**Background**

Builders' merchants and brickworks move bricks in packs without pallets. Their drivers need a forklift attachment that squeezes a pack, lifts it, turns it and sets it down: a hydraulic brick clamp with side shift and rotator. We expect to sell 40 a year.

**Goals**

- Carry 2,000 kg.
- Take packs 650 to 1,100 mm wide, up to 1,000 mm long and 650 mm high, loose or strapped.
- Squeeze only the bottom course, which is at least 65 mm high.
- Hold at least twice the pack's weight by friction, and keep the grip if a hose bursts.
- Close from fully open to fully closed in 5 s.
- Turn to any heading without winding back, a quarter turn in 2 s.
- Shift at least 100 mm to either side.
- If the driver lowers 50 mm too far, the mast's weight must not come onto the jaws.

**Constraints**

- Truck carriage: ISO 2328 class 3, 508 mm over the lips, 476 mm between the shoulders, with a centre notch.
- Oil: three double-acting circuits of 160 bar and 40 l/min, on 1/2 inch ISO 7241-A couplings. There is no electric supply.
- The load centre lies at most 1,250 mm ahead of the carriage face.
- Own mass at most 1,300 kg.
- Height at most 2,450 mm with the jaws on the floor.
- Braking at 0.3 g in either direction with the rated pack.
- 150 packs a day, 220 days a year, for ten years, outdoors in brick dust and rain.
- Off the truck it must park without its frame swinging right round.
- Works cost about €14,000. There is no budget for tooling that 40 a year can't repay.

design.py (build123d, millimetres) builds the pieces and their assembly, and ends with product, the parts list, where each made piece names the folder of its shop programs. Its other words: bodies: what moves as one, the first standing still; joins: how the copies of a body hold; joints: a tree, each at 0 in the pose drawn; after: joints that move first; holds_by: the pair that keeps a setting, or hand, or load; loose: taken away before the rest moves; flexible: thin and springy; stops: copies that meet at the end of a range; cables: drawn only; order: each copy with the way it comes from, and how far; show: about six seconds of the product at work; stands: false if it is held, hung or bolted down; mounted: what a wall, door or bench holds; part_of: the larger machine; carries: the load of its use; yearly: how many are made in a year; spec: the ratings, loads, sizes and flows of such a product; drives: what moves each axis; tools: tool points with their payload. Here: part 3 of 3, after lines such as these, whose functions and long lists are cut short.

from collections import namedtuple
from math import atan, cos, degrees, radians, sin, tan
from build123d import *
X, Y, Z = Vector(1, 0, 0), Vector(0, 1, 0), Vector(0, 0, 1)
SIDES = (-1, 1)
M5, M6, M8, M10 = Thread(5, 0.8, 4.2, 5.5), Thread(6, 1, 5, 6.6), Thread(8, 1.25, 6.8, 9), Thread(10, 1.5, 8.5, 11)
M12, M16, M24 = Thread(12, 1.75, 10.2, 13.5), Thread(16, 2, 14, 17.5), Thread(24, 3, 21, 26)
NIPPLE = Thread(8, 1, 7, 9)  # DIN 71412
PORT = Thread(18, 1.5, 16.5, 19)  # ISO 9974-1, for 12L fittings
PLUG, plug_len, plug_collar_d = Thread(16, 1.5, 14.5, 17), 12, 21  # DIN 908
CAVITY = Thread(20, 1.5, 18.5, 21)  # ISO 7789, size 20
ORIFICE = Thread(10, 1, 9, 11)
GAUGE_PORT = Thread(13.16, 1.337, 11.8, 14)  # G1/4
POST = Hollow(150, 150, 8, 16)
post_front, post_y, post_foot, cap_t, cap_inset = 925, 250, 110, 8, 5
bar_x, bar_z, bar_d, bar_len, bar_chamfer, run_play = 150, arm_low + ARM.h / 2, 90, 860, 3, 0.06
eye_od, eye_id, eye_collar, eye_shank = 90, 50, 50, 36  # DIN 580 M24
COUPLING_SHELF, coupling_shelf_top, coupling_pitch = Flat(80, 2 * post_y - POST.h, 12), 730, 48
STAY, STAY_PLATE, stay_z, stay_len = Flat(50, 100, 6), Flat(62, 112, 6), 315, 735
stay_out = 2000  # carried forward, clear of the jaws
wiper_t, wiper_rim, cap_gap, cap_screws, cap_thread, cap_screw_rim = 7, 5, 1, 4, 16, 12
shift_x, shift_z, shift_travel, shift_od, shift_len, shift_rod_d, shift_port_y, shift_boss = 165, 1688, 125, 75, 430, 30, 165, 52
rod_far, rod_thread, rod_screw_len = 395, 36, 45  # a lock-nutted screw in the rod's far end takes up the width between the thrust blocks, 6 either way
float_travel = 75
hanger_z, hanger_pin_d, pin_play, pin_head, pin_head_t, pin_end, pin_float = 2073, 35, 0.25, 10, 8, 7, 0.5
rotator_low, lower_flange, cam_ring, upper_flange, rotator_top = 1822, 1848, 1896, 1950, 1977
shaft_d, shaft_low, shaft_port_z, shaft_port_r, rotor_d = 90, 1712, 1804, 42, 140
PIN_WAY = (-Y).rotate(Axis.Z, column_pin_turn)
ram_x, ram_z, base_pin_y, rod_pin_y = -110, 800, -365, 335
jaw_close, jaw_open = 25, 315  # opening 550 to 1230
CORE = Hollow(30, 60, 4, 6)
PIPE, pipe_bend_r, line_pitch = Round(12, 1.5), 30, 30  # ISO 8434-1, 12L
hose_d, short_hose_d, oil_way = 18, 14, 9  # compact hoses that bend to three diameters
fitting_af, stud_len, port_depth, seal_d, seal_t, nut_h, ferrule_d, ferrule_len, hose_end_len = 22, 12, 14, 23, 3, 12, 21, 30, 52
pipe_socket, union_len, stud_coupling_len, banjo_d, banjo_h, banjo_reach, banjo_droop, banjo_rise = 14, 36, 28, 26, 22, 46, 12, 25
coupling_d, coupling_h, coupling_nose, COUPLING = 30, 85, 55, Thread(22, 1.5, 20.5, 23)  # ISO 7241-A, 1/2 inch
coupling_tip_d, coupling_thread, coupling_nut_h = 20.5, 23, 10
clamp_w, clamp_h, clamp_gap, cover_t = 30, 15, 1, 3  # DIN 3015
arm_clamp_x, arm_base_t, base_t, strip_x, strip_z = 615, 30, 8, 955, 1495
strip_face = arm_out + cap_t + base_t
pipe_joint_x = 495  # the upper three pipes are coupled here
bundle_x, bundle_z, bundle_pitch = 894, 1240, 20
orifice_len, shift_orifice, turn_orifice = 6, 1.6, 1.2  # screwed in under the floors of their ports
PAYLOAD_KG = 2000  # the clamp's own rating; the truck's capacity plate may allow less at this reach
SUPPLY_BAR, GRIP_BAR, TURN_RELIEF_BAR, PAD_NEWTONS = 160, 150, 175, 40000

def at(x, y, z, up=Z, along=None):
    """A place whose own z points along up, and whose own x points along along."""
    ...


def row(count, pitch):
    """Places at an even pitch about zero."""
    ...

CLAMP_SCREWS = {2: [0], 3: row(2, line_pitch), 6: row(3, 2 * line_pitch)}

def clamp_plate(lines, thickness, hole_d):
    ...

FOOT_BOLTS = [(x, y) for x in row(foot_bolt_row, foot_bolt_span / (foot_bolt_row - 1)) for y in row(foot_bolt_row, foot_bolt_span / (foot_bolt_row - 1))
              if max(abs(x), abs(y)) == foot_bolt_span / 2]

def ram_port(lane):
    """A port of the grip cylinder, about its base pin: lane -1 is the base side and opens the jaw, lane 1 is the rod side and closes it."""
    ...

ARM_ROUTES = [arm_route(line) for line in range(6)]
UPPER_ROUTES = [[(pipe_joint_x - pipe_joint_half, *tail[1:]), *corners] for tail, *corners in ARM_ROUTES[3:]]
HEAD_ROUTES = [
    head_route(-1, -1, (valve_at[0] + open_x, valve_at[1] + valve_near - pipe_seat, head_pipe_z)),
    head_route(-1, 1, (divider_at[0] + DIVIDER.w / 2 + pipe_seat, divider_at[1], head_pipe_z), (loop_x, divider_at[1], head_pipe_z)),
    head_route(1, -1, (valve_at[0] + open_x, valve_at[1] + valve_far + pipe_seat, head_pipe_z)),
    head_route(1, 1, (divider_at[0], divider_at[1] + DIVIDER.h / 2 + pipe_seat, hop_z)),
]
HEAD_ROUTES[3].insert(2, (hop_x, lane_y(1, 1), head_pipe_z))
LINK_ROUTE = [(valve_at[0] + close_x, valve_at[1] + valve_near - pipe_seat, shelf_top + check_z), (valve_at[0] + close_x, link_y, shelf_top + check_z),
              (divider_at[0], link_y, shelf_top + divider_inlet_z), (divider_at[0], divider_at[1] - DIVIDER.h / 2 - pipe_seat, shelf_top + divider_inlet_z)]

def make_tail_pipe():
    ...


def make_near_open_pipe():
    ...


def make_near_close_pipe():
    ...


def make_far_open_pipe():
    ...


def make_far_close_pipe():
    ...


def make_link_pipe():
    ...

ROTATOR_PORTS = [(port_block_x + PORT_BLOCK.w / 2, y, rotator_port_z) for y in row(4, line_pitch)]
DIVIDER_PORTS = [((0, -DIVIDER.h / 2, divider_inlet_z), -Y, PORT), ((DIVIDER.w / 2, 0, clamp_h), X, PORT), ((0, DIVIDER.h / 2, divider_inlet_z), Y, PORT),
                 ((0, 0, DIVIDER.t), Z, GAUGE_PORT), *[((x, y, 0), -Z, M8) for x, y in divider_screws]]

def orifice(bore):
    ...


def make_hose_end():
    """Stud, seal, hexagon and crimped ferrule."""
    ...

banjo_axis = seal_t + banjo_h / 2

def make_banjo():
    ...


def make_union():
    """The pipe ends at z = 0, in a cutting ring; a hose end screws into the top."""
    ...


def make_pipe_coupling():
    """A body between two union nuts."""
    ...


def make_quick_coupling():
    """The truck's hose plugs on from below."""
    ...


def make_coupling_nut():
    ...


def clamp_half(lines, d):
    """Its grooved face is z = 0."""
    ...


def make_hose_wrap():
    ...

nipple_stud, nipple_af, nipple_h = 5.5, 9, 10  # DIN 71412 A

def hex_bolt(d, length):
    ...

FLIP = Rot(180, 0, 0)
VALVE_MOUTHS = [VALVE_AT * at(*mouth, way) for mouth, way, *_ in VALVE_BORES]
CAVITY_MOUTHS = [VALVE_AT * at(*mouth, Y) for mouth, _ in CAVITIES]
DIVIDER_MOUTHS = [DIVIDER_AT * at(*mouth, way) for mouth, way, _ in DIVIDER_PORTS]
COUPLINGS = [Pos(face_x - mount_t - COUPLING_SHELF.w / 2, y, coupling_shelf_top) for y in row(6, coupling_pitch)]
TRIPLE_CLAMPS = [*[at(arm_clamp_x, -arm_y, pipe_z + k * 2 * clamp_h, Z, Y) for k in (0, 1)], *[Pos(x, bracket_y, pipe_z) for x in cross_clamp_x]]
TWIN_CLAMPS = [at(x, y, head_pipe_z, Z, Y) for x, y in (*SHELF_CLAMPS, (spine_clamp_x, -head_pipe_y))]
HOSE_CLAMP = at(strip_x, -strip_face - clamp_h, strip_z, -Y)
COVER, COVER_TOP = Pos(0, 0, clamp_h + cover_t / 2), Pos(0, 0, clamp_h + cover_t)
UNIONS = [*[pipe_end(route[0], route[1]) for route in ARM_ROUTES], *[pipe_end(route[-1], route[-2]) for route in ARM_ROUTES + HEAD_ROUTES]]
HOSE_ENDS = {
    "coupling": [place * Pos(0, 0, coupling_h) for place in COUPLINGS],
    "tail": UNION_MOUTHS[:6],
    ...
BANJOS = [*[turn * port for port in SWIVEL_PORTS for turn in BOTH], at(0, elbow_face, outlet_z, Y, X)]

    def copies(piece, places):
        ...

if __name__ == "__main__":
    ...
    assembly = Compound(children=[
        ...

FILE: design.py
        Pos(HEAD_ROUTES[0][0]) * make_near_open_pipe(),  # Near open pipe-1
        Pos(HEAD_ROUTES[1][0]) * make_near_close_pipe(),  # Near close pipe-1
        Pos(HEAD_ROUTES[2][0]) * make_far_open_pipe(),  # Far open pipe-1
        Pos(HEAD_ROUTES[3][0]) * make_far_close_pipe(),  # Far close pipe-1
        Pos(LINK_ROUTE[0]) * make_link_pipe(),  # Link pipe-1
        *copies(make_tail_pipe(), [at(*route[0], -X) for route in ARM_ROUTES[3:]]),  # Tail pipe
        *copies(make_pipe_coupling(), [at(pipe_joint_x, *route[0][1:], X) for route in UPPER_ROUTES]),  # Pipe coupling
        *copies(make_union(), UNIONS),  # Union
        *copies(make_hose_end(), [place for places in HOSE_ENDS.values() for place in places]),  # Hose end
        *copies(orifice(shift_orifice), [port * Pos(0, 0, -port_depth) for port in HOSE_ENDS["shift"]]),  # Shift orifice
        *copies(orifice(turn_orifice), [port * Pos(0, 0, -port_depth) for port in HOSE_ENDS["rotator"][:2]]),  # Turn orifice
        *copies(make_banjo(), BANJOS),  # Banjo
        *copies(make_quick_coupling(), COUPLINGS),  # Quick coupling
        *copies(make_coupling_nut(), [place * Pos(0, 0, -COUPLING_SHELF.t) for place in COUPLINGS]),  # Coupling nut
        *copies(clamp_half(3, PIPE.d), [place * half for place in TRIPLE_CLAMPS for half in (FLIP, Pos())]),  # Triple clamp half
        *copies(clamp_plate(3, cover_t, M6.clear), [place * COVER for place in TRIPLE_CLAMPS[1:]]),  # Triple cover
        *copies(clamp_half(2, PIPE.d), [place * half for place in TWIN_CLAMPS for half in (FLIP, Pos())]),  # Twin clamp half
        *copies(clamp_plate(2, cover_t, M6.clear), [place * COVER for place in TWIN_CLAMPS]),  # Twin cover
        *copies(clamp_half(6, hose_d), [HOSE_CLAMP * half for half in (FLIP, Pos())]),  # Strip half
        at(bundle_x + bundle_pitch / 2, -post_y, bundle_z + bundle_pitch, Y) * make_hose_wrap(),  # Hose wrap-1
        HOSE_CLAMP * COVER * clamp_plate(6, cover_t, M6.clear),  # Strip cover-1
        *copies(hex_bolt(6, 70), [TRIPLE_CLAMPS[1] * COVER_TOP * Pos(x, 0) for x in CLAMP_SCREWS[3]]),  # Stack bolt
        *copies(hex_bolt(6, 40), [place * COVER_TOP * Pos(x, 0) for places, lines in ((TRIPLE_CLAMPS[2:], 3), ([HOSE_CLAMP], 6), (TWIN_CLAMPS, 2))
                                  for place in places for x in CLAMP_SCREWS[lines]]),  # Clamp bolt
    ])

# ================================================================ Hoses
# Points that each hose passes between its ends and clamps.
VIA = {
    "climb": [[(1025, 115, 1040), (975, -21, 1215)], [(1025, 67, 1040), (971, -39, 1203)], [(1027, 18, 1040), (961, -51, 1189)],
              [(1025, -31, 1040), (981, -67, 1214)], [(1033, -76, 1042), (982, -72, 1187)], [(1019, -118, 1032), (979, -77, 1159)]],
    "round the post": [[(885, -455, 1320)], [(900, -461, 1304)], [(909, -469, 1288)],
                       [(930, -473, 1302)], [(945, -479, 1286)], [(960, -485, 1270)]],
    "over the arm": [[(869, -531, 1624), (817, -495, 1674)], [(898, -530, 1623), (843, -473, 1681)], [(926, -531, 1623), (868, -451, 1684)],
                     [(962, -541, 1655), (900, -496, 1715)], [(988, -540, 1653), (926, -473, 1724)], [(1018, -540, 1653), (950, -451, 1724)]],
    "rotator": [[(312, -182, 1961), (300, -166, 1998)], [(323, -206, 1954), (303, -172, 2023)], [(337, -262, 1939), (305, -219, 2059)],
                [(369, -258, 1941), (343, -203, 2068)]],
    "shift": [[(402, -191, 1936), (402, -155, 2011), (230, 100, 1940)], [(405, -271, 1916), (280, -301, 2036), (190, -200, 1935)]],
    "swivel": [[(-98, 28, 1768), (-95, -39, 1730)], [(98, -28, 1768), (95, 39, 1730)]],
    "valve": [[(70, -210, 1345), (240, -195, 1260)], [(200, 0, 1345), (285, -190, 1215)]],
    "jaw": [[(-125, -535, 1005), (-125, -610, 895), (-125, -512, 815)], [(-95, -534, 1006), (-95, -619, 888), (-95, -510, 809)],
            [(125, 535, 1005), (125, 610, 895), (125, 512, 815)], [(95, 534, 1006), (95, 619, 888), (95, 510, 809)]],
}


def ferrule(place):
    """Where a hose leaves its fitting, and which way."""
    return (place * Pos(0, 0, hose_end_len)).position, place.z_axis.direction


def banjo_ferrule(place):
    return (place * Pos(banjo_reach, 0, banjo_axis)).position, place.x_axis.direction


def stretch(start, via, end, first="frame", last=None):
    """A free length of hose between two mouths; its first half goes with one body, its second with the other."""
    points = [start[0], *map(Vector, via), end[0]]
    chords = [b - a for a, b in zip(points, points[1:])]
    headings = [start[1], *[(a / a.length**2 + b / b.length**2).normalized() for a, b in zip(chords, chords[1:])], -end[1]]
    return [[first if k < len(points) / 2 else last or first, list(point), list(heading)] for k, (point, heading) in enumerate(zip(points, headings))]


def bundle(slot, side):
    rank, level = divmod(slot, 3)
    return Vector(bundle_x + rank * bundle_pitch, side * POST.h / 2 - post_y, bundle_z + (2 - level) * bundle_pitch), Y * side


def strip(slot, side):
    return Vector(strip_x + row(6, line_pitch)[slot], -strip_face - clamp_h, strip_z + side * clamp_w), Z * side


MOUTHS = {group: [ferrule(place) for place in places] for group, places in HOSE_ENDS.items()} | {"banjo": [banjo_ferrule(place) for place in BANJOS]}
STRETCHES = {
    "climb": [(MOUTHS["coupling"][5 - k], bundle(k, 1)) for k in range(6)],
    "round the post": [(bundle(k, -1), strip(k, -1)) for k in range(6)],
    "over the arm": [(strip(k, 1), MOUTHS["tail"][k]) for k in range(6)],
    "rotator": list(zip(MOUTHS["riser"], MOUTHS["rotator"])),
    "shift": list(zip(MOUTHS["riser"][4:], MOUTHS["shift"][::-1])),
    "swivel": list(zip(MOUTHS["banjo"][:2], MOUTHS["banjo"][2:])),
    "valve": list(zip((MOUTHS["outlet"][0], MOUTHS["banjo"][4]), MOUTHS["valve"])),
    "jaw": list(zip(MOUTHS["head"], MOUTHS["ram"])),
}


def hose(k, names, *bodies, d=hose_d):
    through = [point for name in names for point in stretch(STRETCHES[name][k][0], VIA[name][k], STRETCHES[name][k][1], *bodies)]
    return {"d": d, "finish": "black rubber", "through": through}


# ================================================================ Product
def n(piece, *numbers):
    return [f"{piece}-{k}" for k in numbers]


def firsts(pieces):
    return [f"{piece}-1" for piece in pieces]


def span(piece, first, last):
    return n(piece, *range(first, last + 1))


def share(piece, count, index):
    """The copies of a piece that belong to the index-th of several like places."""
    return span(piece, index * count + 1, (index + 1) * count)


def every(counts, index=0):
    return [copy for piece, count in counts.items() for copy in share(piece, count, index)]


def ends(group):
    """The hose ends of one group."""
    groups = [name for name, places in HOSE_ENDS.items() for _ in places]
    return [f"Hose end-{k}" for k, name in enumerate(groups, 1) if name == group]


def joined(how, copy, *others):
    return [[copy, other, how] for other in others]


def put(names, way=None, travel=None):
    step = {"put": [names] if isinstance(names, str) else names}
    return step if way is None else {**step, "from": list(way.normalized()), "travel": travel}


def guided(names, *moves):
    """A step with several straight moves, from its place outward."""
    return {"put": names, "path": [list(move) for move in moves]}


def axial(names, places, travel):
    """Steps for copies that each go in along their own z."""
    return [put(name, place.z_axis.direction, travel) for name, place in zip(names, places)]


def made(material, finish, *names):
    return {name: {"folder": name.lower().replace(" ", "_"), "material": material, "finish": finish} for name in names}


def thread(size, start, way, length, male=False):
    return {"male": male, "d": size.d, "pitch": size.pitch, "from": list(start), "to": list(Vector(start) - way * length)}


def metered_port(mouth, way):
    """A port, and under its floor the thread for an orifice."""
    return thread(PORT, mouth, way, port_depth), thread(ORIFICE, Vector(mouth) - way * port_depth, way, orifice_len + 2 * ORIFICE.pitch)


def unit(name, finish, grams, *threads, material="steel"):
    return {"bought": name, "finish": finish, "material": material, "grams": grams, **({"threads": list(threads)} if threads else {})}


S355, S235, PAINT, ZINC, ORIGIN = "structural steel S355", "mild steel S235", "#26272b paint", "zinc steel", (0, 0, 0)
STUD = thread(PORT, ORIGIN, Z, stud_len, True)
SHIFT_CYLINDER = "hydraulic cylinder, through rod, bore 60, rod 30, stroke 250, 210 bar"
GRIP_CYLINDER = "hydraulic cylinder, double acting, bore 80, rod 40, stroke 340, 210 bar, with a pilot-operated check valve on the rod side"
ROTATOR = f"hydraulic vane rotator (motor), endless, 45 kN, 1000 Nm at 160 bar, with two-way swivel and cross-port relief valves set to {TURN_RELIEF_BAR} bar"
ARM_PIPES = ["Turn left pipe", "Turn right pipe", "Grip close pipe", "Grip open pipe", "Shift far pipe", "Shift near pipe"]
HEAD_PIPES = ["Near open pipe", "Near close pipe", "Far open pipe", "Far close pipe"]
HOUSINGS = [("Guide tube-1", "Guide tube-4", "Front cross tube"), ("Guide tube-3", "Guide tube-2", "Rear cross tube")]  # inner, outer, what they hang from
JAW = {"Top plate": 1, "Apron": 1, "Leg face": 2, "Leg web": 2, "Leg back": 2, "Splayed face": 2, "Splayed web": 2, "Splayed back": 2, "Jaw rail": 1, "Skirt": 1,
       "Grip bar": 1, "Pad holder": 1, "Grip pad": 1, "Grip cap": 2, "Grip bolt": 2, "Grip washer": 2, "Grip nut": 2, "Slide": 2, "Slide web": 2, "Doubler": 4, "End gusset": 2, "Jaw lug": 2,
       "Drive beam": 1, "Slide pad": 8, "Pad screw": 8, "End plate": 2, "End screw": 4, "Grip barrel": 1, "Base pin": 1, "Circlip": 1,
       "Mid jaw beam": 1, "End jaw beam": 2, "Rail sleeve": 2}


def side_joins(k):
    """Welds and fits that frame, carriage and head have twice, and those of one parking stay; k is 1 or 2."""
    post, arm, wing, brace = f"Post-{k}", f"Arm-{k}", f"Wing-{k}", ("Near brace-1", "Far brace-1")[k - 1]
    inner, outer, cross = HOUSINGS[k - 1]
    return [
        *joined("weld", "Cross beam-1", post, arm, f"Beam cap-{k}", f"Post gusset-{k}"),
        *joined("weld", post, f"Post cap-{k}", brace, f"Post gusset-{k}", "Upper bar-1", "Lower bar-1", f"Bar gusset-{k}", "Coupling shelf-1"),
        *joined("weld", arm, brace, f"Arm plate-{k}", "Cross tie-1"),
        *joined("weld", f"Rail plate-{k}", arm, "Torque rail-1"),
        *joined("weld", f"Bar block-{k}", f"Arm plate-{k}"),
        *joined("weld", f"Thrust block-{k}", f"Arm plate-{k}", f"Bar block-{k}"),
        *joined("weld", "Upper bar-1", f"Upper hook-{k}", f"Bar gusset-{k}"),
        *joined("clamp", f"Bar block-{k}", "Guide bar-1"),
        *joined("weld", f"Stay-{k}", f"Stay plate-{k}", *share("Stay pin", 2, k - 1)),
        *joined("weld", f"Stay plate-{k}", *share("Stay pin", 2, k - 1)),
        *joined("weld", f"Collar web-{k}", "Collar-1", "Sleeve-1", wing),
        *joined("weld", wing, "Collar-1", "Sleeve-1", f"Wing gusset-{k}", f"Fork-{k}", f"Pedestal-{k}", *share("Upright", 2, k - 1)),
        *joined("weld", f"Fork-{k}", "Sleeve-1", *share("Pad seat", 2, k - 1)),
        *joined("weld", f"Wing gusset-{k}", "Collar-1"),
        *joined("weld", f"Pedestal-{k}", f"Pedestal cap-{k}", *share("Upright", 2, k - 1)),
        # The wrapped bushes and the wipers' steel cases are oversize as sold, and drawn at the seat's size
        *[pair for kind in ("Sleeve", "Collar") for pair in ([f"{kind} bush-{k}", f"{kind}-1", "press"], [f"{kind} wiper-{k}", f"{kind} cap-{k}", "press"])],
        *joined("press", f"Buffer-{k}", f"Float sleeve-{k}"),
        *joined("weld", f"Column pipe-{k}", *share("Column elbow", 2, k - 1)),  # TIG
        *joined("weld", "Column-1", *share("Column elbow", 2, k - 1)),  # turned flush with neck and journal, and pressure tested once tapped
        *joined("weld", "Spine-1", f"Spine cap-{k}", f"Box end-{k}", *n(cross, 1, 2), *share("Anchor lug", 2, k - 1)),
        *joined("weld", f"Spine cap-{k}", f"Spine nose-{k}"),
        *joined("weld", f"Box side-{k}", "Head seat-1", *n(cross, 1, 2), *n("Box end", 1, 2)),
        *joined("weld", f"Box end-{k}", "Head seat-1", f"Front cross tube-{k}", f"Rear cross tube-{k}"),
        *joined("weld", f"Side plate-{k}", outer, *n(cross, 1, 2)),
        *joined("weld", f"Inner plate-{k}", inner, *n(cross, 1, 2)),
        *[pair for tube in (inner, outer) for pair in joined("weld", tube, *n(cross, 1, 2), *share("Mid gusset", 2, k - 1), *share("Mouth strap", 2, k - 1))],
        *[[gusset, tube, "weld"] for gusset, tube in zip(share("Mid gusset", 2, k - 1), n(cross, 1, 2))],
    ]


def jaw_joins(k):
    top, rail, joins = f"Top plate-{k}", f"Jaw rail-{k}", []
    for i in (2 * k - 1, 2 * k):
        for leg in ("Leg", "Splayed"):
            face, web, back = (f"{leg} {plate}-{i}" for plate in ("face", "web", "back"))
            joins += joined("weld", web, face, back, top, rail) + joined("weld", face, top, rail, f"Apron-{k}") + joined("weld", back, top, rail)
        joins += joined("weld", f"End jaw beam-{i}", top, f"Leg web-{i}", f"Splayed web-{i}") + joined("weld", f"Mid jaw beam-{k}", f"Leg web-{i}")
        joins += joined("weld", f"Rail sleeve-{i}", rail) + joined("weld", f"Grip cap-{i}", f"Grip bar-{k}")
        joins += joined("weld", f"Slide web-{i}", f"Slide-{i}", f"End gusset-{i}", *share("Doubler", 2, i - 1))
        joins += joined("weld", top, f"Slide web-{i}", f"End gusset-{i}", f"Jaw lug-{i}", *share("Doubler", 2, i - 1))
    return [*joins, *joined("weld", top, f"Apron-{k}", f"Mid jaw beam-{k}"), [f"Skirt-{k}", rail, "weld"], [f"Pad holder-{k}", f"Grip bar-{k}", "weld"],  # stitched along both heels
            [f"Grip pad-{k}", f"Pad holder-{k}", "snap"],
            *joined("weld", f"Drive beam-{k}", top, f"Jaw lug-{2 * k - 1}", f"Doubler-{4 * k - 2}")]


def flow(inlet, outlet, bore=8):
    """An open line between two ferrules."""
    return {"of": "hydraulic oil", "bar": SUPPLY_BAR, "bore": bore, **{end: list(point - way * ferrule_len) for end, (point, way) in (("in", inlet), ("out", outlet))}}


def pair(piece, way, travel, count=1):
    """Steps for a piece that goes on from both sides."""
    return [put(share(piece, count, k), way * side, travel) for k, side in enumerate(SIDES)]


FRAME_STEPS = [
    put("Cross beam-1"), *pair("Beam cap", Y, 50), put(n("Post", 1, 2), -Z, 50), put(n("Post cap", 1, 2), -Z, 50), *pair("Post gusset", Y, 250),
    put(n("Arm", 1, 2), -X, 50), put(["Near brace-1", "Far brace-1"], -X - Z, 300), *pair("Rail plate", -Y, 50), put(["Cross tie-1", "Torque rail-1"], Z, 200),
    put(n("Arm plate", 1, 2), -X, 50), put(n("Bar block", 1, 2), -X, 50), *pair("Thrust block", Y, 100),
    {"group": "hook bar", "steps": [put("Upper bar-1"), put([*n("Upper hook", 1, 2), "Centring lug-1"], X, 50)]}, put("@hook bar", X, 50),
    put("Lower bar-1", X, 50), *pair("Bar gusset", Y, 200), put("Coupling shelf-1", -X, 200),
    put(["Pipe bracket-1", "Arm clamp base-1"], Z, 150), put("Strip base-1", -Y, 50),
    put("Rating plate-1", -Y, 50), put(n("Lifting eye", 1, 2), Z, 60), put(n("Lower hook", 1, 2), X, 100), put(span("Hook bolt", 1, 4), X, 100),
]
CARRIAGE_STEPS = [
    put("Collar-1"), put(n("Collar web", 1, 2), X, 50), put("Sleeve-1", X, 100), *pair("Wing", Y, 200), put(n("Wing gusset", 1, 2), -Z, 120), *pair("Fork", Y, 150), put(span("Pad seat", 1, 4), X, 100),
    put(n("Pedestal", 1, 2), Z, 120), put(n("Pedestal cap", 1, 2), Z, 50), put(span("Upright", 1, 4), Z, 450),
    *[step for kind, way in (("Sleeve", Y), ("Collar", Z)) for piece in ("bush", "cap", "wiper") for step in pair(f"{kind} {piece}", way, 600)],
    *[put(share("Cap screw", cap_screws, k), way, 600) for k, way in enumerate((-Y, Y, -Z, Z))],
    put(span("Rail pad", 1, 4), X, 100), put(n("Rail pad screw", 1, 2, 5, 6), -Z, 80), put(n("Rail pad screw", 3, 4, 7, 8), Z, 80),
    put("Grease nipple-1", -Z, 60), put("Grease nipple-2", -X, 30),
]
ROTATOR_STEPS = [
    {"group": "hanger", "steps": [put("Hanger-1"), *pair("Shoe", X, 30, 2), *pair("Shoe screw", X, 40, 4)]},
    put(["Rotator case-1", "Rotator shaft-1"]), put("@hanger", Z, 200), put(n("Hanger spacer", 1, 2), Z, 100), put("Hanger pin-1", -X, 200), put("Hanger circlip-1", X, 60),
]
COLUMN_STEPS = [
    put("Column-1"),
    *[step for k, side in enumerate(SIDES, 1) for step in (
        {"group": f"column line {k}", "steps": [put(f"Column pipe-{k}"), put(f"Column elbow-{2 * k - 1}", Z, 30), put(f"Column elbow-{2 * k}", -Z, 30)]},
        guided([f"@column line {k}"], Y * -side * 20, Z * 500))],
    put("Column foot-1", -Z, 50), put(span("Foot rib", 1, 4), Z, 800),
]
VALVE_STEPS = [
    {"group": "piped valves", "steps": [
        put("Valve block-1"), *axial(["Relief valve-1", "Check valve-1", *n("Gallery plug", 1, 2), *n("Pilot plug", 1, 2)], CAVITY_MOUTHS + VALVE_MOUTHS[5:], 80),
        put(n("Stud coupling", 1, 5), -Y, 40), put("Stud coupling-3", Y, 40), put(["Near open pipe-1", "Link pipe-1"], -Y, 300), put("Far open pipe-1", Y, 300),
        {"group": "divider", "steps": [put("Flow divider-1"), *axial([*n("Stud coupling", 6, 2, 4), "Gauge-1"], DIVIDER_MOUTHS, 40)]}, put("@divider", Y, 400),
        guided(["Near close pipe-1"], X * 16, -Z * 100), guided(["Far close pipe-1"], Y * 16, Z * 250)]},
    put("Valve shelf-1"), put(n("Twin clamp half", 1, 3), Z, 30), put("@piped valves", Z, 100), put(span("Valve screw", 1, 4), -Z, 40),
]


def jaw_steps(k):
    a, b = 2 * k - 1, 2 * k
    legs = [{"group": f"{leg} {i}".lower(), "steps": [put(f"{leg} web-{i}"), put(f"{leg} face-{i}", Y * -SIDES[k - 1], 60), put(f"{leg} back-{i}", Y * SIDES[k - 1], 120)]}
            for leg in ("Leg", "Splayed") for i in (a, b)]
    inward, ahead = Y * -SIDES[k - 1], X * -SIDES[k - 1]
    return [
        put(f"Jaw rail-{k}"), put(n("Rail sleeve", a, b), Z, 60), put(f"Skirt-{k}", -Z, 30), *legs, *[put(f"@leg {i}", Z, 650) for i in (a, b)], put(f"Mid jaw beam-{k}", Z, 100),
        *[put(name, ahead * side, 150) for i, side in zip((a, b), SIDES) for name in (f"End jaw beam-{i}", f"@splayed {i}")],
        put(f"Top plate-{k}", Z, 30), put(f"Apron-{k}", inward, 200), put(n("Slide web", a, b), Z, 30), put(n("Slide", a, b), Z, 30),
        put(share("Doubler", 4, k - 1), -inward, 220), put(f"Drive beam-{k}", -inward, 150), put(n("End gusset", a, b), -inward, 40), put(n("Jaw lug", a, b), Z, 150),
        *[put(share("Slide pad", 2, 2 * (i - 1) + edge), ahead * -side, 60) for i in (a, b) for edge, side in enumerate(SIDES)],
        put(share("Pad screw", 8, k - 1), Z, 40), put(n("End plate", a, b), inward, 30), put(share("End screw", 4, k - 1), inward, 40),
        {"group": f"grip bar {k}", "steps": [put(f"Grip bar-{k}"), put(f"Pad holder-{k}", inward, 30), *[put(f"Grip cap-{i}", ahead * side, 30) for i, side in zip((a, b), SIDES)],
                                             put(f"Grip pad-{k}", inward, 40)]}, put(f"@grip bar {k}", -Z, 80),
        put(n("Grip bolt", a, b), -Z, 160), put(n("Grip washer", a, b), Z, 40), put(n("Grip nut", a, b), Z, 40),
        put([f"Grip barrel-{k}", f"Grip rod-{k}"], Z, 200), put(f"Base pin-{k}", ahead, 100), put(f"Circlip-{k}", -ahead, 20),
        put(ends("ram")[a - 1:b], -inward, 150),
    ]


HEAD_STEPS = [
    put("Spine-1"), *pair("Spine cap", Y, 30), *pair("Spine nose", Y, 30), *pair("Anchor lug", X, 30, 2), put(n("Front cross tube", 1, 2), -X, 120), put(n("Rear cross tube", 1, 2), X, 120),
    put([*n("Box end", 1, 2), "Spine clamp base-1"], Z, 100), put(n("Box side", 1, 2), Z, 140), put("Head seat-1", Z, 30),
    put(n("Guide tube", 1, 3), -Z, 150), put(n("Inner plate", 1, 2), -Z, 220), put(span("Mid gusset", 1, 4), Z, 200), put(n("Guide tube", 2, 4), -Z, 150),
    *pair("Side plate", X, 30), put(span("Mouth strap", 1, 4), Z, 200), put(span("Grease nipple", 3, 18), Z, 150),
    *[step for k, side in enumerate(SIDES, 1) for step in ({"group": f"jaw {k}", "steps": jaw_steps(k)}, put(f"@jaw {k}", Y * side, 1100))],
    put(n("Rod pin", 1, 2), Z, 260), put(n("Circlip", 3, 4), -Z, 15),
    put("Twin clamp half-5", Z, 100), {"group": "valves", "steps": VALVE_STEPS}, put("@valves", Z, 100), put(span("Shelf bolt", 1, 4), Z, 220), put(span("Stop bolt", 1, 4), Z, 300),
    put(n("Twin clamp half", 2, 4, 6), Z, 200), put(span("Twin cover", 1, 3), Z, 200), put(span("Clamp bolt", 8, 10), Z, 220),
    *axial(span("Union", 13, 16), UNIONS[12:], 250), *axial(ends("head") + ends("valve"), HOSE_ENDS["head"] + HOSE_ENDS["valve"], 250),
]
PIPE_STEPS = [
    put(n("Triple clamp half", 1, 5, 7), Z, 100), put(firsts(ARM_PIPES[:3]), Z, 500), put("Triple clamp half-2", Z, 100), put("Triple clamp half-3", Z, 100),
    put(firsts(ARM_PIPES[3:]), Z, 500), put(span("Pipe coupling", 1, 3), X, 30), guided(span("Tail pipe", 1, 3), X * 20, Z * 100),
    put(n("Triple clamp half", 4, 6, 8), Z, 100), put(span("Triple cover", 1, 3), Z, 100),
    put([*n("Stack bolt", 1, 2), *span("Clamp bolt", 1, 4)], Z, 100), *axial(span("Union", 1, 12), UNIONS, 40), put(span("Quick coupling", 1, 6), Z, 100),
    put(span("Coupling nut", 1, 6), -Z, 60), put(n("Shift orifice", 1, 2), Z, 40), put(n("Turn orifice", 1, 2), X, 40),
    *[step for group in ("coupling", "tail", "riser", "shift", "rotator", "outlet") for step in axial(ends(group), HOSE_ENDS[group], 40)],
    put("Strip half-1", -Y, 30), put("Strip half-2", -Y, 30), put("Strip cover-1", -Y, 30), put(span("Clamp bolt", 5, 7), -Y, 60),
    {"put": ["Hose wrap-1"], "in_place": "wound"},
]

product = {
    "name": "Hydraulic brick clamp with side shift and rotator, ISO 2328 class 3",
    "yearly": 40,
    "pieces": {
        **made(S355, PAINT, "Cross beam", "Beam cap", "Post", "Post cap", "Arm", "Arm plate", "Near brace", "Far brace", "Post gusset", "Cross tie", "Torque rail", "Rail plate", "Bar block",
               "Thrust block", "Upper bar", "Lower bar", "Bar gusset", "Upper hook", "Lower hook", "Centring lug", "Coupling shelf", "Pipe bracket",
               "Arm clamp base", "Strip base",
               "Sleeve", "Collar", "Collar web", "Wing", "Wing gusset", "Fork", "Pad seat", "Upright", "Pedestal", "Pedestal cap", "Sleeve cap", "Collar cap", "Hanger",
               "Column", "Column foot", "Foot rib", "Head seat", "Box side", "Box end", "Spine", "Spine cap", "Spine nose", "Front cross tube", "Rear cross tube", "Guide tube",
               "Side plate", "Inner plate", "Mid gusset", "Anchor lug", "Spine clamp base", "Valve shelf",
               "Top plate", "Apron", "Leg face", "Leg web", "Leg back", "Splayed face", "Splayed web", "Splayed back", "Jaw rail", "Skirt", "Grip bar",
               "Slide", "Slide web", "Doubler", "End gusset", "Jaw lug", "Drive beam", "End plate", "Mid jaw beam", "End jaw beam", "Rail sleeve",
               "Column pipe", "Column elbow", "Grip cap", "Stay", "Stay plate", "Stay pin"),
        **made(S235, PAINT, "Mouth strap", "Pad holder"),
        **made(S235, ZINC, *ARM_PIPES, *HEAD_PIPES, "Tail pipe", "Link pipe", "Float sleeve", "Hanger spacer", "Barrel shim"),
        **made(S355, "blackened steel", "Valve block"),
        **made("alloy steel 42CrMo4", "chrome", "Guide bar"),
        **made("alloy steel 42CrMo4", ZINC, "Hanger pin", "Column pin", "Base pin", "Rod pin"),
        **made("aluminium 5052-H32", "#55575c paint", "Rating plate"),
        **made("phosphor bronze", "bronze", "Sleeve bush"),
        **made("PA6", "dark grey plastic", "Rail pad", "Shoe", "Slide pad"),  # the oil-filled cast grade
        **made("TPU", "#c9a63c plastic", "Grip pad"),  # polyurethane of 80 Shore A
        "Collar bush": unit("wrapped plain bush ISO 3547, 115 x 120 x 50, PTFE-lined", ZINC, 350),
        "Shift barrel": unit(SHIFT_CYLINDER, PAINT, 8000, *[tap for s in SIDES for tap in metered_port((0, s * shift_port_y, shift_boss), Z)]),
        "Shift rod": unit(SHIFT_CYLINDER, "chrome", 6100, thread(M16, (0, rod_far, 0), Y, rod_thread)),
        "Rotator case": unit(ROTATOR, "#3a3b3f paint", 22300, *[tap for x, y, z in ROTATOR_PORTS for tap in metered_port((x, y, z - hanger_z), X)]),
        "Rotator shaft": unit(ROTATOR, "blackened steel", 12000, *[thread(PORT, (0, s * shaft_port_r, shaft_port_z - shaft_low), Y * s, port_depth) for s in SIDES]),
        "Grip barrel": unit(GRIP_CYLINDER, "black paint", 14600, *[thread(PORT, ram_port(lane), -Y, port_depth) for lane in SIDES]),
        "Grip rod": unit(GRIP_CYLINDER, "chrome", 7800),
        "Flow divider": unit("flow divider and combiner 50:50, 40 l/min, 210 bar", "blackened steel", 1700, *[thread(size, start, way, port_depth) for start, way, size in DIVIDER_PORTS]),
        "Gauge": unit("pressure gauge 63 mm, 0 to 250 bar, G1/4", "stainless steel", 220, thread(GAUGE_PORT, ORIGIN, Z, stud_len, True)),
        "Relief valve": unit(f"relief valve cartridge M20x1.5, two ports, with seals, set to {GRIP_BAR} bar", ZINC, 150, thread(CAVITY, ORIGIN, Z, nut_h, True)),
        "Check valve": unit("pilot-operated check valve cartridge M20x1.5, three ports, with seals, 40 l/min", ZINC, 150, thread(CAVITY, ORIGIN, Z, nut_h, True)),
        "Gallery plug": unit("screw plug DIN 908 M16x1.5, with sealing ring", ZINC, 22, thread(PLUG, ORIGIN, Z, plug_len, True)),
        "Pilot plug": unit("screw plug DIN 906 M8x1", ZINC, 2, thread(NIPPLE, ORIGIN, Z, nipple_stud, True)),
        "Hose end": unit("crimped hose fitting 3/8 inch, M18x1.5 swivel male", ZINC, 100, STUD),
        "Shift orifice": unit("screw-in orifice M10x1, 1.6 mm", ZINC, 3, thread(ORIFICE, ORIGIN, Z, orifice_len, True)),
        "Turn orifice": unit("screw-in orifice M10x1, 1.2 mm", ZINC, 3, thread(ORIFICE, ORIGIN, Z, orifice_len, True)),
        "Coupling nut": unit("bulkhead lock nut M22x1.5", ZINC, 25, thread(COUPLING, ORIGIN, Z, coupling_nut_h)),
        "Banjo": unit("crimped banjo fitting with hollow bolt M18x1.5", ZINC, 160, STUD),
        "Union": unit("cutting ring union 12L, M18x1.5 female", ZINC, 70, thread(PORT, (0, 0, union_len - pipe_socket), Z, port_depth)),
        "Pipe coupling": unit("cutting ring straight coupling 12L", ZINC, 90),
        "Stud coupling": unit("cutting ring stud coupling 12L, M18x1.5", ZINC, 80, STUD),
        "Quick coupling": unit("bulkhead quick coupling ISO 7241-A 1/2 inch", ZINC, 420, thread(COUPLING, ORIGIN, Z, coupling_thread, True), thread(PORT, (0, 0, coupling_h), Z, port_depth)),
        "Triple clamp half": unit("pipe clamp shell DIN 3015, 3 x 12", "#1f7a68 plastic", 30, material="PP"),
        "Twin clamp half": unit("pipe clamp shell DIN 3015, 2 x 12", "black plastic", 20, material="PP"),
        "Strip half": unit("pipe clamp shell DIN 3015, 6 x 18", "#1f7a68 plastic", 50, material="PP"),
        "Triple cover": unit("cover plate DIN 3015, 3 lines", ZINC, 60),
        "Twin cover": unit("cover plate DIN 3015, 2 lines", ZINC, 40),
        "Strip cover": unit("cover plate DIN 3015, 6 lines", ZINC, 125),
        "Hose wrap": {**unit("spiral hose guard 50 mm", "black plastic", 40, material="HDPE"), "flexible": True},
        "Lifting eye": unit("lifting eye bolt DIN 580 M24", "#3a3b3f paint", 870, thread(M24, ORIGIN, Z, eye_shank, True)),
        "Grease nipple": unit("grease nipple DIN 71412 A M8x1", ZINC, 5, thread(NIPPLE, ORIGIN, Z, nipple_stud, True)),
        "Sleeve wiper": unit("wiper ring 90 x 100 x 7, NBR, steel cased", "black rubber", 30, material="rubber NBR"),
        "Collar wiper": unit("wiper ring 115 x 125 x 7, NBR, steel cased", "black rubber", 38, material="rubber NBR"),
        "Buffer": unit("polyurethane buffer ring 35 x 17.5 x 20, 90 Shore A", "black rubber", 17, material="TPU"),
        "Float washer": unit("hardened washer DIN 6340 M12, 13 x 35 x 5", "blackened steel", 33),
        "Circlip": {**unit("circlip DIN 471 30 x 1.5", "blackened steel", 4, material="spring steel"), "flexible": True},
        "Hanger circlip": {**unit("circlip DIN 471 35 x 1.5", "blackened steel", 5, material="spring steel"), "flexible": True},
        "Foot bolt": {"bought": "ISO4017 M16x40", "finish": "blackened steel"},
        **{name: {"bought": size} for name, size in {
            "Hook bolt": "ISO4017 M16x70", "Pinch bolt": "ISO4017 M16x100", "Pinch washer": "ISO7089 M16", "Rod screw": f"ISO4017 M16x{rod_screw_len}",
            "Rod nut": "ISO4035 M16", "Rail pad screw": "ISO4762 M6x20", "Cap screw": "ISO10642 M5x30", "Barrel bolt": "ISO4017 M12x35", "Shoe screw": "ISO10642 M6x20",
            "Float bolt": "ISO4762 M12x140", "Stop bolt": "ISO4017 M8x16", "Grip bolt": "ISO4762 M10x80", "Grip washer": "ISO7089 M10",
            "Grip nut": "ISO7040 M10", "Pad screw": "ISO10642 M6x20", "End screw": "ISO10642 M8x20", "Shelf bolt": "ISO4762 M8x16", "Valve screw": "ISO4762 M8x20",
            "Stack bolt": "ISO4017 M6x70", "Clamp bolt": "ISO4017 M6x40"}.items()},
    },
    "bodies": {
        "frame": ["Cross beam-1"],
        "near stay": every({"Stay": 1, "Stay plate": 1, "Stay pin": 2}, 0),
        "far stay": every({"Stay": 1, "Stay plate": 1, "Stay pin": 2}, 1),
        "carriage": [*every({"Sleeve": 1, "Collar": 1, "Collar web": 2, "Wing": 2, "Wing gusset": 2, "Fork": 2, "Pad seat": 4, "Upright": 4, "Pedestal": 2, "Pedestal cap": 2, "Rail pad": 4,
                             "Rail pad screw": 8, "Sleeve bush": 2, "Collar bush": 2, "Sleeve cap": 2, "Collar cap": 2, "Sleeve wiper": 2, "Collar wiper": 2, "Cap screw": 16,
                             "Shift barrel": 1, "Barrel shim": 2, "Barrel bolt": 4, "Shift orifice": 2, "Grease nipple": 2}), *ends("shift")],
        "hanger": [*every({"Hanger": 1, "Shoe": 4, "Shoe screw": 8, "Hanger spacer": 2, "Hanger pin": 1, "Hanger circlip": 1, "Float sleeve": 2, "Buffer": 2, "Float washer": 2,
                           "Float bolt": 2, "Rotator case": 1, "Turn orifice": 2}), *ends("rotator")],
        "head": [*every({"Rotator shaft": 1, "Column": 1, "Column foot": 1, "Foot rib": 4, "Column elbow": 4, "Column pipe": 2, "Column pin": 1, "Foot bolt": 12, "Head seat": 1,
                         "Box side": 2, "Box end": 2, "Spine": 1, "Spine cap": 2, "Spine nose": 2, "Front cross tube": 2, "Rear cross tube": 2, "Guide tube": 4, "Side plate": 2, "Inner plate": 2,
                         "Mid gusset": 4, "Mouth strap": 4, "Anchor lug": 4, "Spine clamp base": 1, "Stop bolt": 4, "Grip rod": 2, "Rod pin": 2, "Valve shelf": 1, "Shelf bolt": 4,
                         "Valve screw": 4, "Valve block": 1, "Relief valve": 1, "Check valve": 1, "Gallery plug": 2, "Pilot plug": 2, "Flow divider": 1, "Gauge": 1,
                         "Stud coupling": 6, "Link pipe": 1, "Banjo": 5, "Twin clamp half": 6, "Twin cover": 3, **dict.fromkeys(HEAD_PIPES, 1)}),
                 *span("Grease nipple", 3, 18), *span("Circlip", 3, 5), *span("Union", 13, 16), *span("Clamp bolt", 8, 10), *ends("outlet"), *ends("valve"), *ends("head")],
        "near jaw": [*every(JAW, 0), *ends("ram")[:2]],
        "far jaw": [*every(JAW, 1), *ends("ram")[2:]],
    },
    "joins": [
        *side_joins(1), *side_joins(2), *jaw_joins(1), *jaw_joins(2),
        *joined("weld", "Upper bar-1", "Centring lug-1", "Coupling shelf-1"),
        ["Pipe bracket-1", "Cross tie-1", "weld"], ["Arm clamp base-1", "Arm-1", "weld"], ["Strip base-1", "Beam cap-1", "weld"],
        ["Spine clamp base-1", "Spine-1", "weld"], ["Rating plate-1", "Post-2", "glue"],
        *joined("weld", "Column-1", "Column foot-1", *span("Foot rib", 1, 4)), *joined("weld", "Column foot-1", *span("Foot rib", 1, 4)),
        # Union nuts draw cutting rings into the pipes' ends and can be undone
        *[[copy, f"Union-{k}", "crimp"] for k, copy in enumerate([*firsts(ARM_PIPES[:3]), *span("Tail pipe", 1, 3), *firsts(ARM_PIPES + HEAD_PIPES)], 1)],
        *[pair for k, copy in enumerate(firsts(ARM_PIPES[3:]), 1) for pair in joined("crimp", f"Pipe coupling-{k}", copy, f"Tail pipe-{k}")],
        *[[copy, f"Stud coupling-{k}", "crimp"] for k, copy in enumerate(firsts(HEAD_PIPES + 2 * ["Link pipe"]), 1)],
    ],
    "joints": [
        {"name": "side shift", "type": "slide", "on": "frame", "moves": "carriage", "at": [bar_x, 0, bar_z], "axis": [0, 1, 0], "range": [-shift_travel, shift_travel],
         "after": {"near stay": stay_out, "far stay": stay_out}},
        {"name": "column float", "type": "slide", "on": "carriage", "moves": "hanger", "at": [0, 0, hanger_z], "axis": [0, 0, 1], "range": [0, float_travel], "holds_by": "load"},
        {"name": "rotation", "type": "hinge", "on": "hanger", "moves": "head", "at": [0, 0, cam_ring], "axis": [0, 0, 1], "after": {"near stay": stay_out, "far stay": stay_out}},
        {"name": "near grip", "type": "slide", "on": "head", "moves": "near jaw", "at": [ram_x, 0, ram_z], "axis": [0, -1, 0], "range": [-jaw_close, jaw_open]},
        {"name": "far grip", "type": "slide", "on": "head", "moves": "far jaw", "at": [-ram_x, 0, ram_z], "axis": [0, 1, 0], "range": [-jaw_close, jaw_open]},
        {"name": "near stay", "type": "slide", "on": "frame", "moves": "near stay", "at": [post_front, -post_y, stay_z], "axis": [-1, 0, 0], "range": [0, stay_out], "loose": True},
        {"name": "far stay", "type": "slide", "on": "frame", "moves": "far stay", "at": [post_front, post_y, stay_z], "axis": [-1, 0, 0], "range": [0, stay_out], "loose": True},
    ],
    "stops": [
        *[{"joint": "side shift", "at": s * shift_travel, "between": ["Shift barrel-1", "Shift rod-1"]} for s in SIDES],
        {"joint": "column float", "at": 0, "between": ["Hanger-1", "Pedestal cap-1"]},
        {"joint": "column float", "at": float_travel, "between": ["Buffer-1", "Pedestal cap-1"]},
        *[{"joint": joint, "at": end, "between": [f"Grip barrel-{k}", f"Grip rod-{k}"]} for k, joint in enumerate(("near grip", "far grip"), 1) for end in (-jaw_close, jaw_open)],
        {"joint": "near stay", "at": 0, "between": ["Stay plate-1", "Post-1"]},
        {"joint": "far stay", "at": 0, "between": ["Stay plate-2", "Post-2"]},
    ],
    # Peak figures are at 160 bar; rated ones at 130, the grip's at its relief setting. Trapped oil holds each axis; orifices set the speeds of side shift and rotation.
    # Of the grip's 56 kN about 40 reach each pad, whose friction of 0.6 holds 2.4 times the payload. A loose course arches safely over 800; wider packs are strapped.
    # The jaws close at the speed given and open at 66 mm/s
    "drives": [
        {"joint": "side shift", "by": ["Shift rod-1", "Shift barrel-1"], "rated": 27000, "peak": 33000, "speed": 75},
        {"joint": "rotation", "by": ["Rotator case-1", "Rotator shaft-1"], "rated": 800, "peak": 1000, "speed": 76},
        {"joint": "near grip", "by": ["Grip rod-1", "Grip barrel-1"], "rated": 56000, "peak": 60000, "speed": 85},
        {"joint": "far grip", "by": ["Grip rod-2", "Grip barrel-2"], "rated": 56000, "peak": 60000, "speed": 85},
    ],
    "tools": [{"on": "Spine-1", "at": [0, 0, CORE.h / 2], "payload_kg": PAYLOAD_KG}],
    # There are no electrics. The truck gives three double-acting circuits of 160 bar and 40 l/min; its levers spring back to neutral.
    #   Rotation:   couplings 6 and 5, turn pipes, hoses to the rotator's vane chambers, between which its relief valves spill when it stops or is knocked.
    #   Grip:       couplings 4 and 3, grip pipes, the rotator's swivel, the pipes in the column, the valve block. Closing oil passes the relief valve
    #               and the check valve to the divider (with the gauge) and, through each cylinder's own check valve, the rod sides;
    #               opening oil unlocks all three and fills the base sides.
    #   Side shift: couplings 2 and 1, shift pipes, hoses to the two ends of the shift cylinder.
    "cables": [
        *[hose(k, ["climb", "round the post", "over the arm"]) for k in range(6)],
        *[hose(k, ["rotator"], "frame", "hanger") for k in range(4)],
        *[hose(k, ["shift"], "frame", "carriage") for k in range(2)],
        *[hose(k, ["swivel"], "head", d=short_hose_d) for k in range(2)],
        *[hose(k, ["valve"], "head") for k in range(2)],
        *[hose(k, ["jaw"], "head", ("near jaw", "far jaw")[k // 2]) for k in range(4)],
    ],
    # Screws without a lock nut get thread locker. Pairs of lugs are welded on mandrels; bar blocks, sleeve and collar are bored after welding.
    # The column's socket and journal are finished once its bosses are welded in, before the foot goes on.
    # Each weldment is painted before its loose pieces go on, and the hoses are laid before the strip is closed
    "order": [
        *FRAME_STEPS,
        {"group": "carriage", "steps": CARRIAGE_STEPS}, put("@carriage", -X, 400), put("Guide bar-1", -Y, 1000),
        put(n("Pinch washer", 1, 2), Z, 200), put(n("Pinch bolt", 1, 2), Z, 300),
        {"group": "rotator", "steps": ROTATOR_STEPS}, put("@rotator", Z, 450),
        *[put(n(piece, 1, 2), -Z, 600) for piece in ("Float sleeve", "Buffer", "Float washer", "Float bolt")],
        {"group": "column", "steps": COLUMN_STEPS}, put("@column", -Z, 500), put("Column pin-1", PIN_WAY, 200), put("Circlip-5", -PIN_WAY, 150),
        {"group": "shift cylinder", "steps": [put(["Shift barrel-1", "Shift rod-1"]), {"group": "rod screw", "steps": [put("Rod screw-1"), put("Rod nut-1", -Y, 60)]}, put("@rod screw", Y, 60)]},
        put("@shift cylinder", Z, 550), guided(n("Barrel shim", 1, 2), X * 90, Z * 550),
        *[guided(share("Barrel bolt", 2, k), Y * side * 150, -X * 400) for k, side in enumerate(SIDES)],
        *axial(span("Banjo", 1, 5), BANJOS, 20),
        {"group": "gripper", "steps": HEAD_STEPS}, put("@gripper", -Z, 300), *[guided([f"Foot bolt-{k}"], Z * 220, Vector(x, y) * 3) for k, (x, y) in enumerate(FOOT_BOLTS, 1)],
        *PIPE_STEPS,
        *[step for k in (1, 2) for step in (
            {"group": f"parking stay {k}", "steps": [put(f"Stay-{k}"), put(f"Stay plate-{k}", X, 30), put(share("Stay pin", 2, k - 1), X, 100)]},
            put(f"@parking stay {k}", -X, 1750))],
    ],
    "show": [
        {"move": {"near stay": stay_out, "far stay": stay_out}, "seconds": 0.8},
        {"move": {"near grip": 180, "far grip": 180}, "seconds": 2.7},
        {"move": {"column float": 50}, "seconds": 0.5},
        {"move": {"near grip": 110, "far grip": 110}, "seconds": 0.9},
        {"move": {"column float": 0}, "seconds": 0.5},
        {"move": {"rotation": 90, "side shift": shift_travel}, "seconds": 1.7},
        {"move": {"near grip": 160, "far grip": 160, "column float": 50}, "seconds": 0.8},
    ],
    "carries": [{"on": n("Grip bar", 1, 2), "newtons": PAYLOAD_KG * 9.81}],
    "stands": False,
    "mounted": ["Upper bar-1", "Lower bar-1"],  # they lie against the truck's carriage and hang on it by the hooks
    "part_of": "forklift truck",
    "spec": {
        "grams": 1_150_000,
        "flows": [*map(flow, MOUTHS["tail"], MOUTHS["riser"]), flow(MOUTHS["banjo"][2], MOUTHS["outlet"][0], 6), flow(*MOUTHS["banjo"][3:], 6),
                  *[flow(MOUTHS["valve"][1], end) for end in MOUTHS["head"][::2]]],
        "loads": [{"on": f"Grip bar-{k}", "newtons": PAD_NEWTONS, "way": [0, side, 0]} for k, side in enumerate(SIDES, 1)] + [{"in": "Valve block-1", "bar": SUPPLY_BAR}],
    },
}
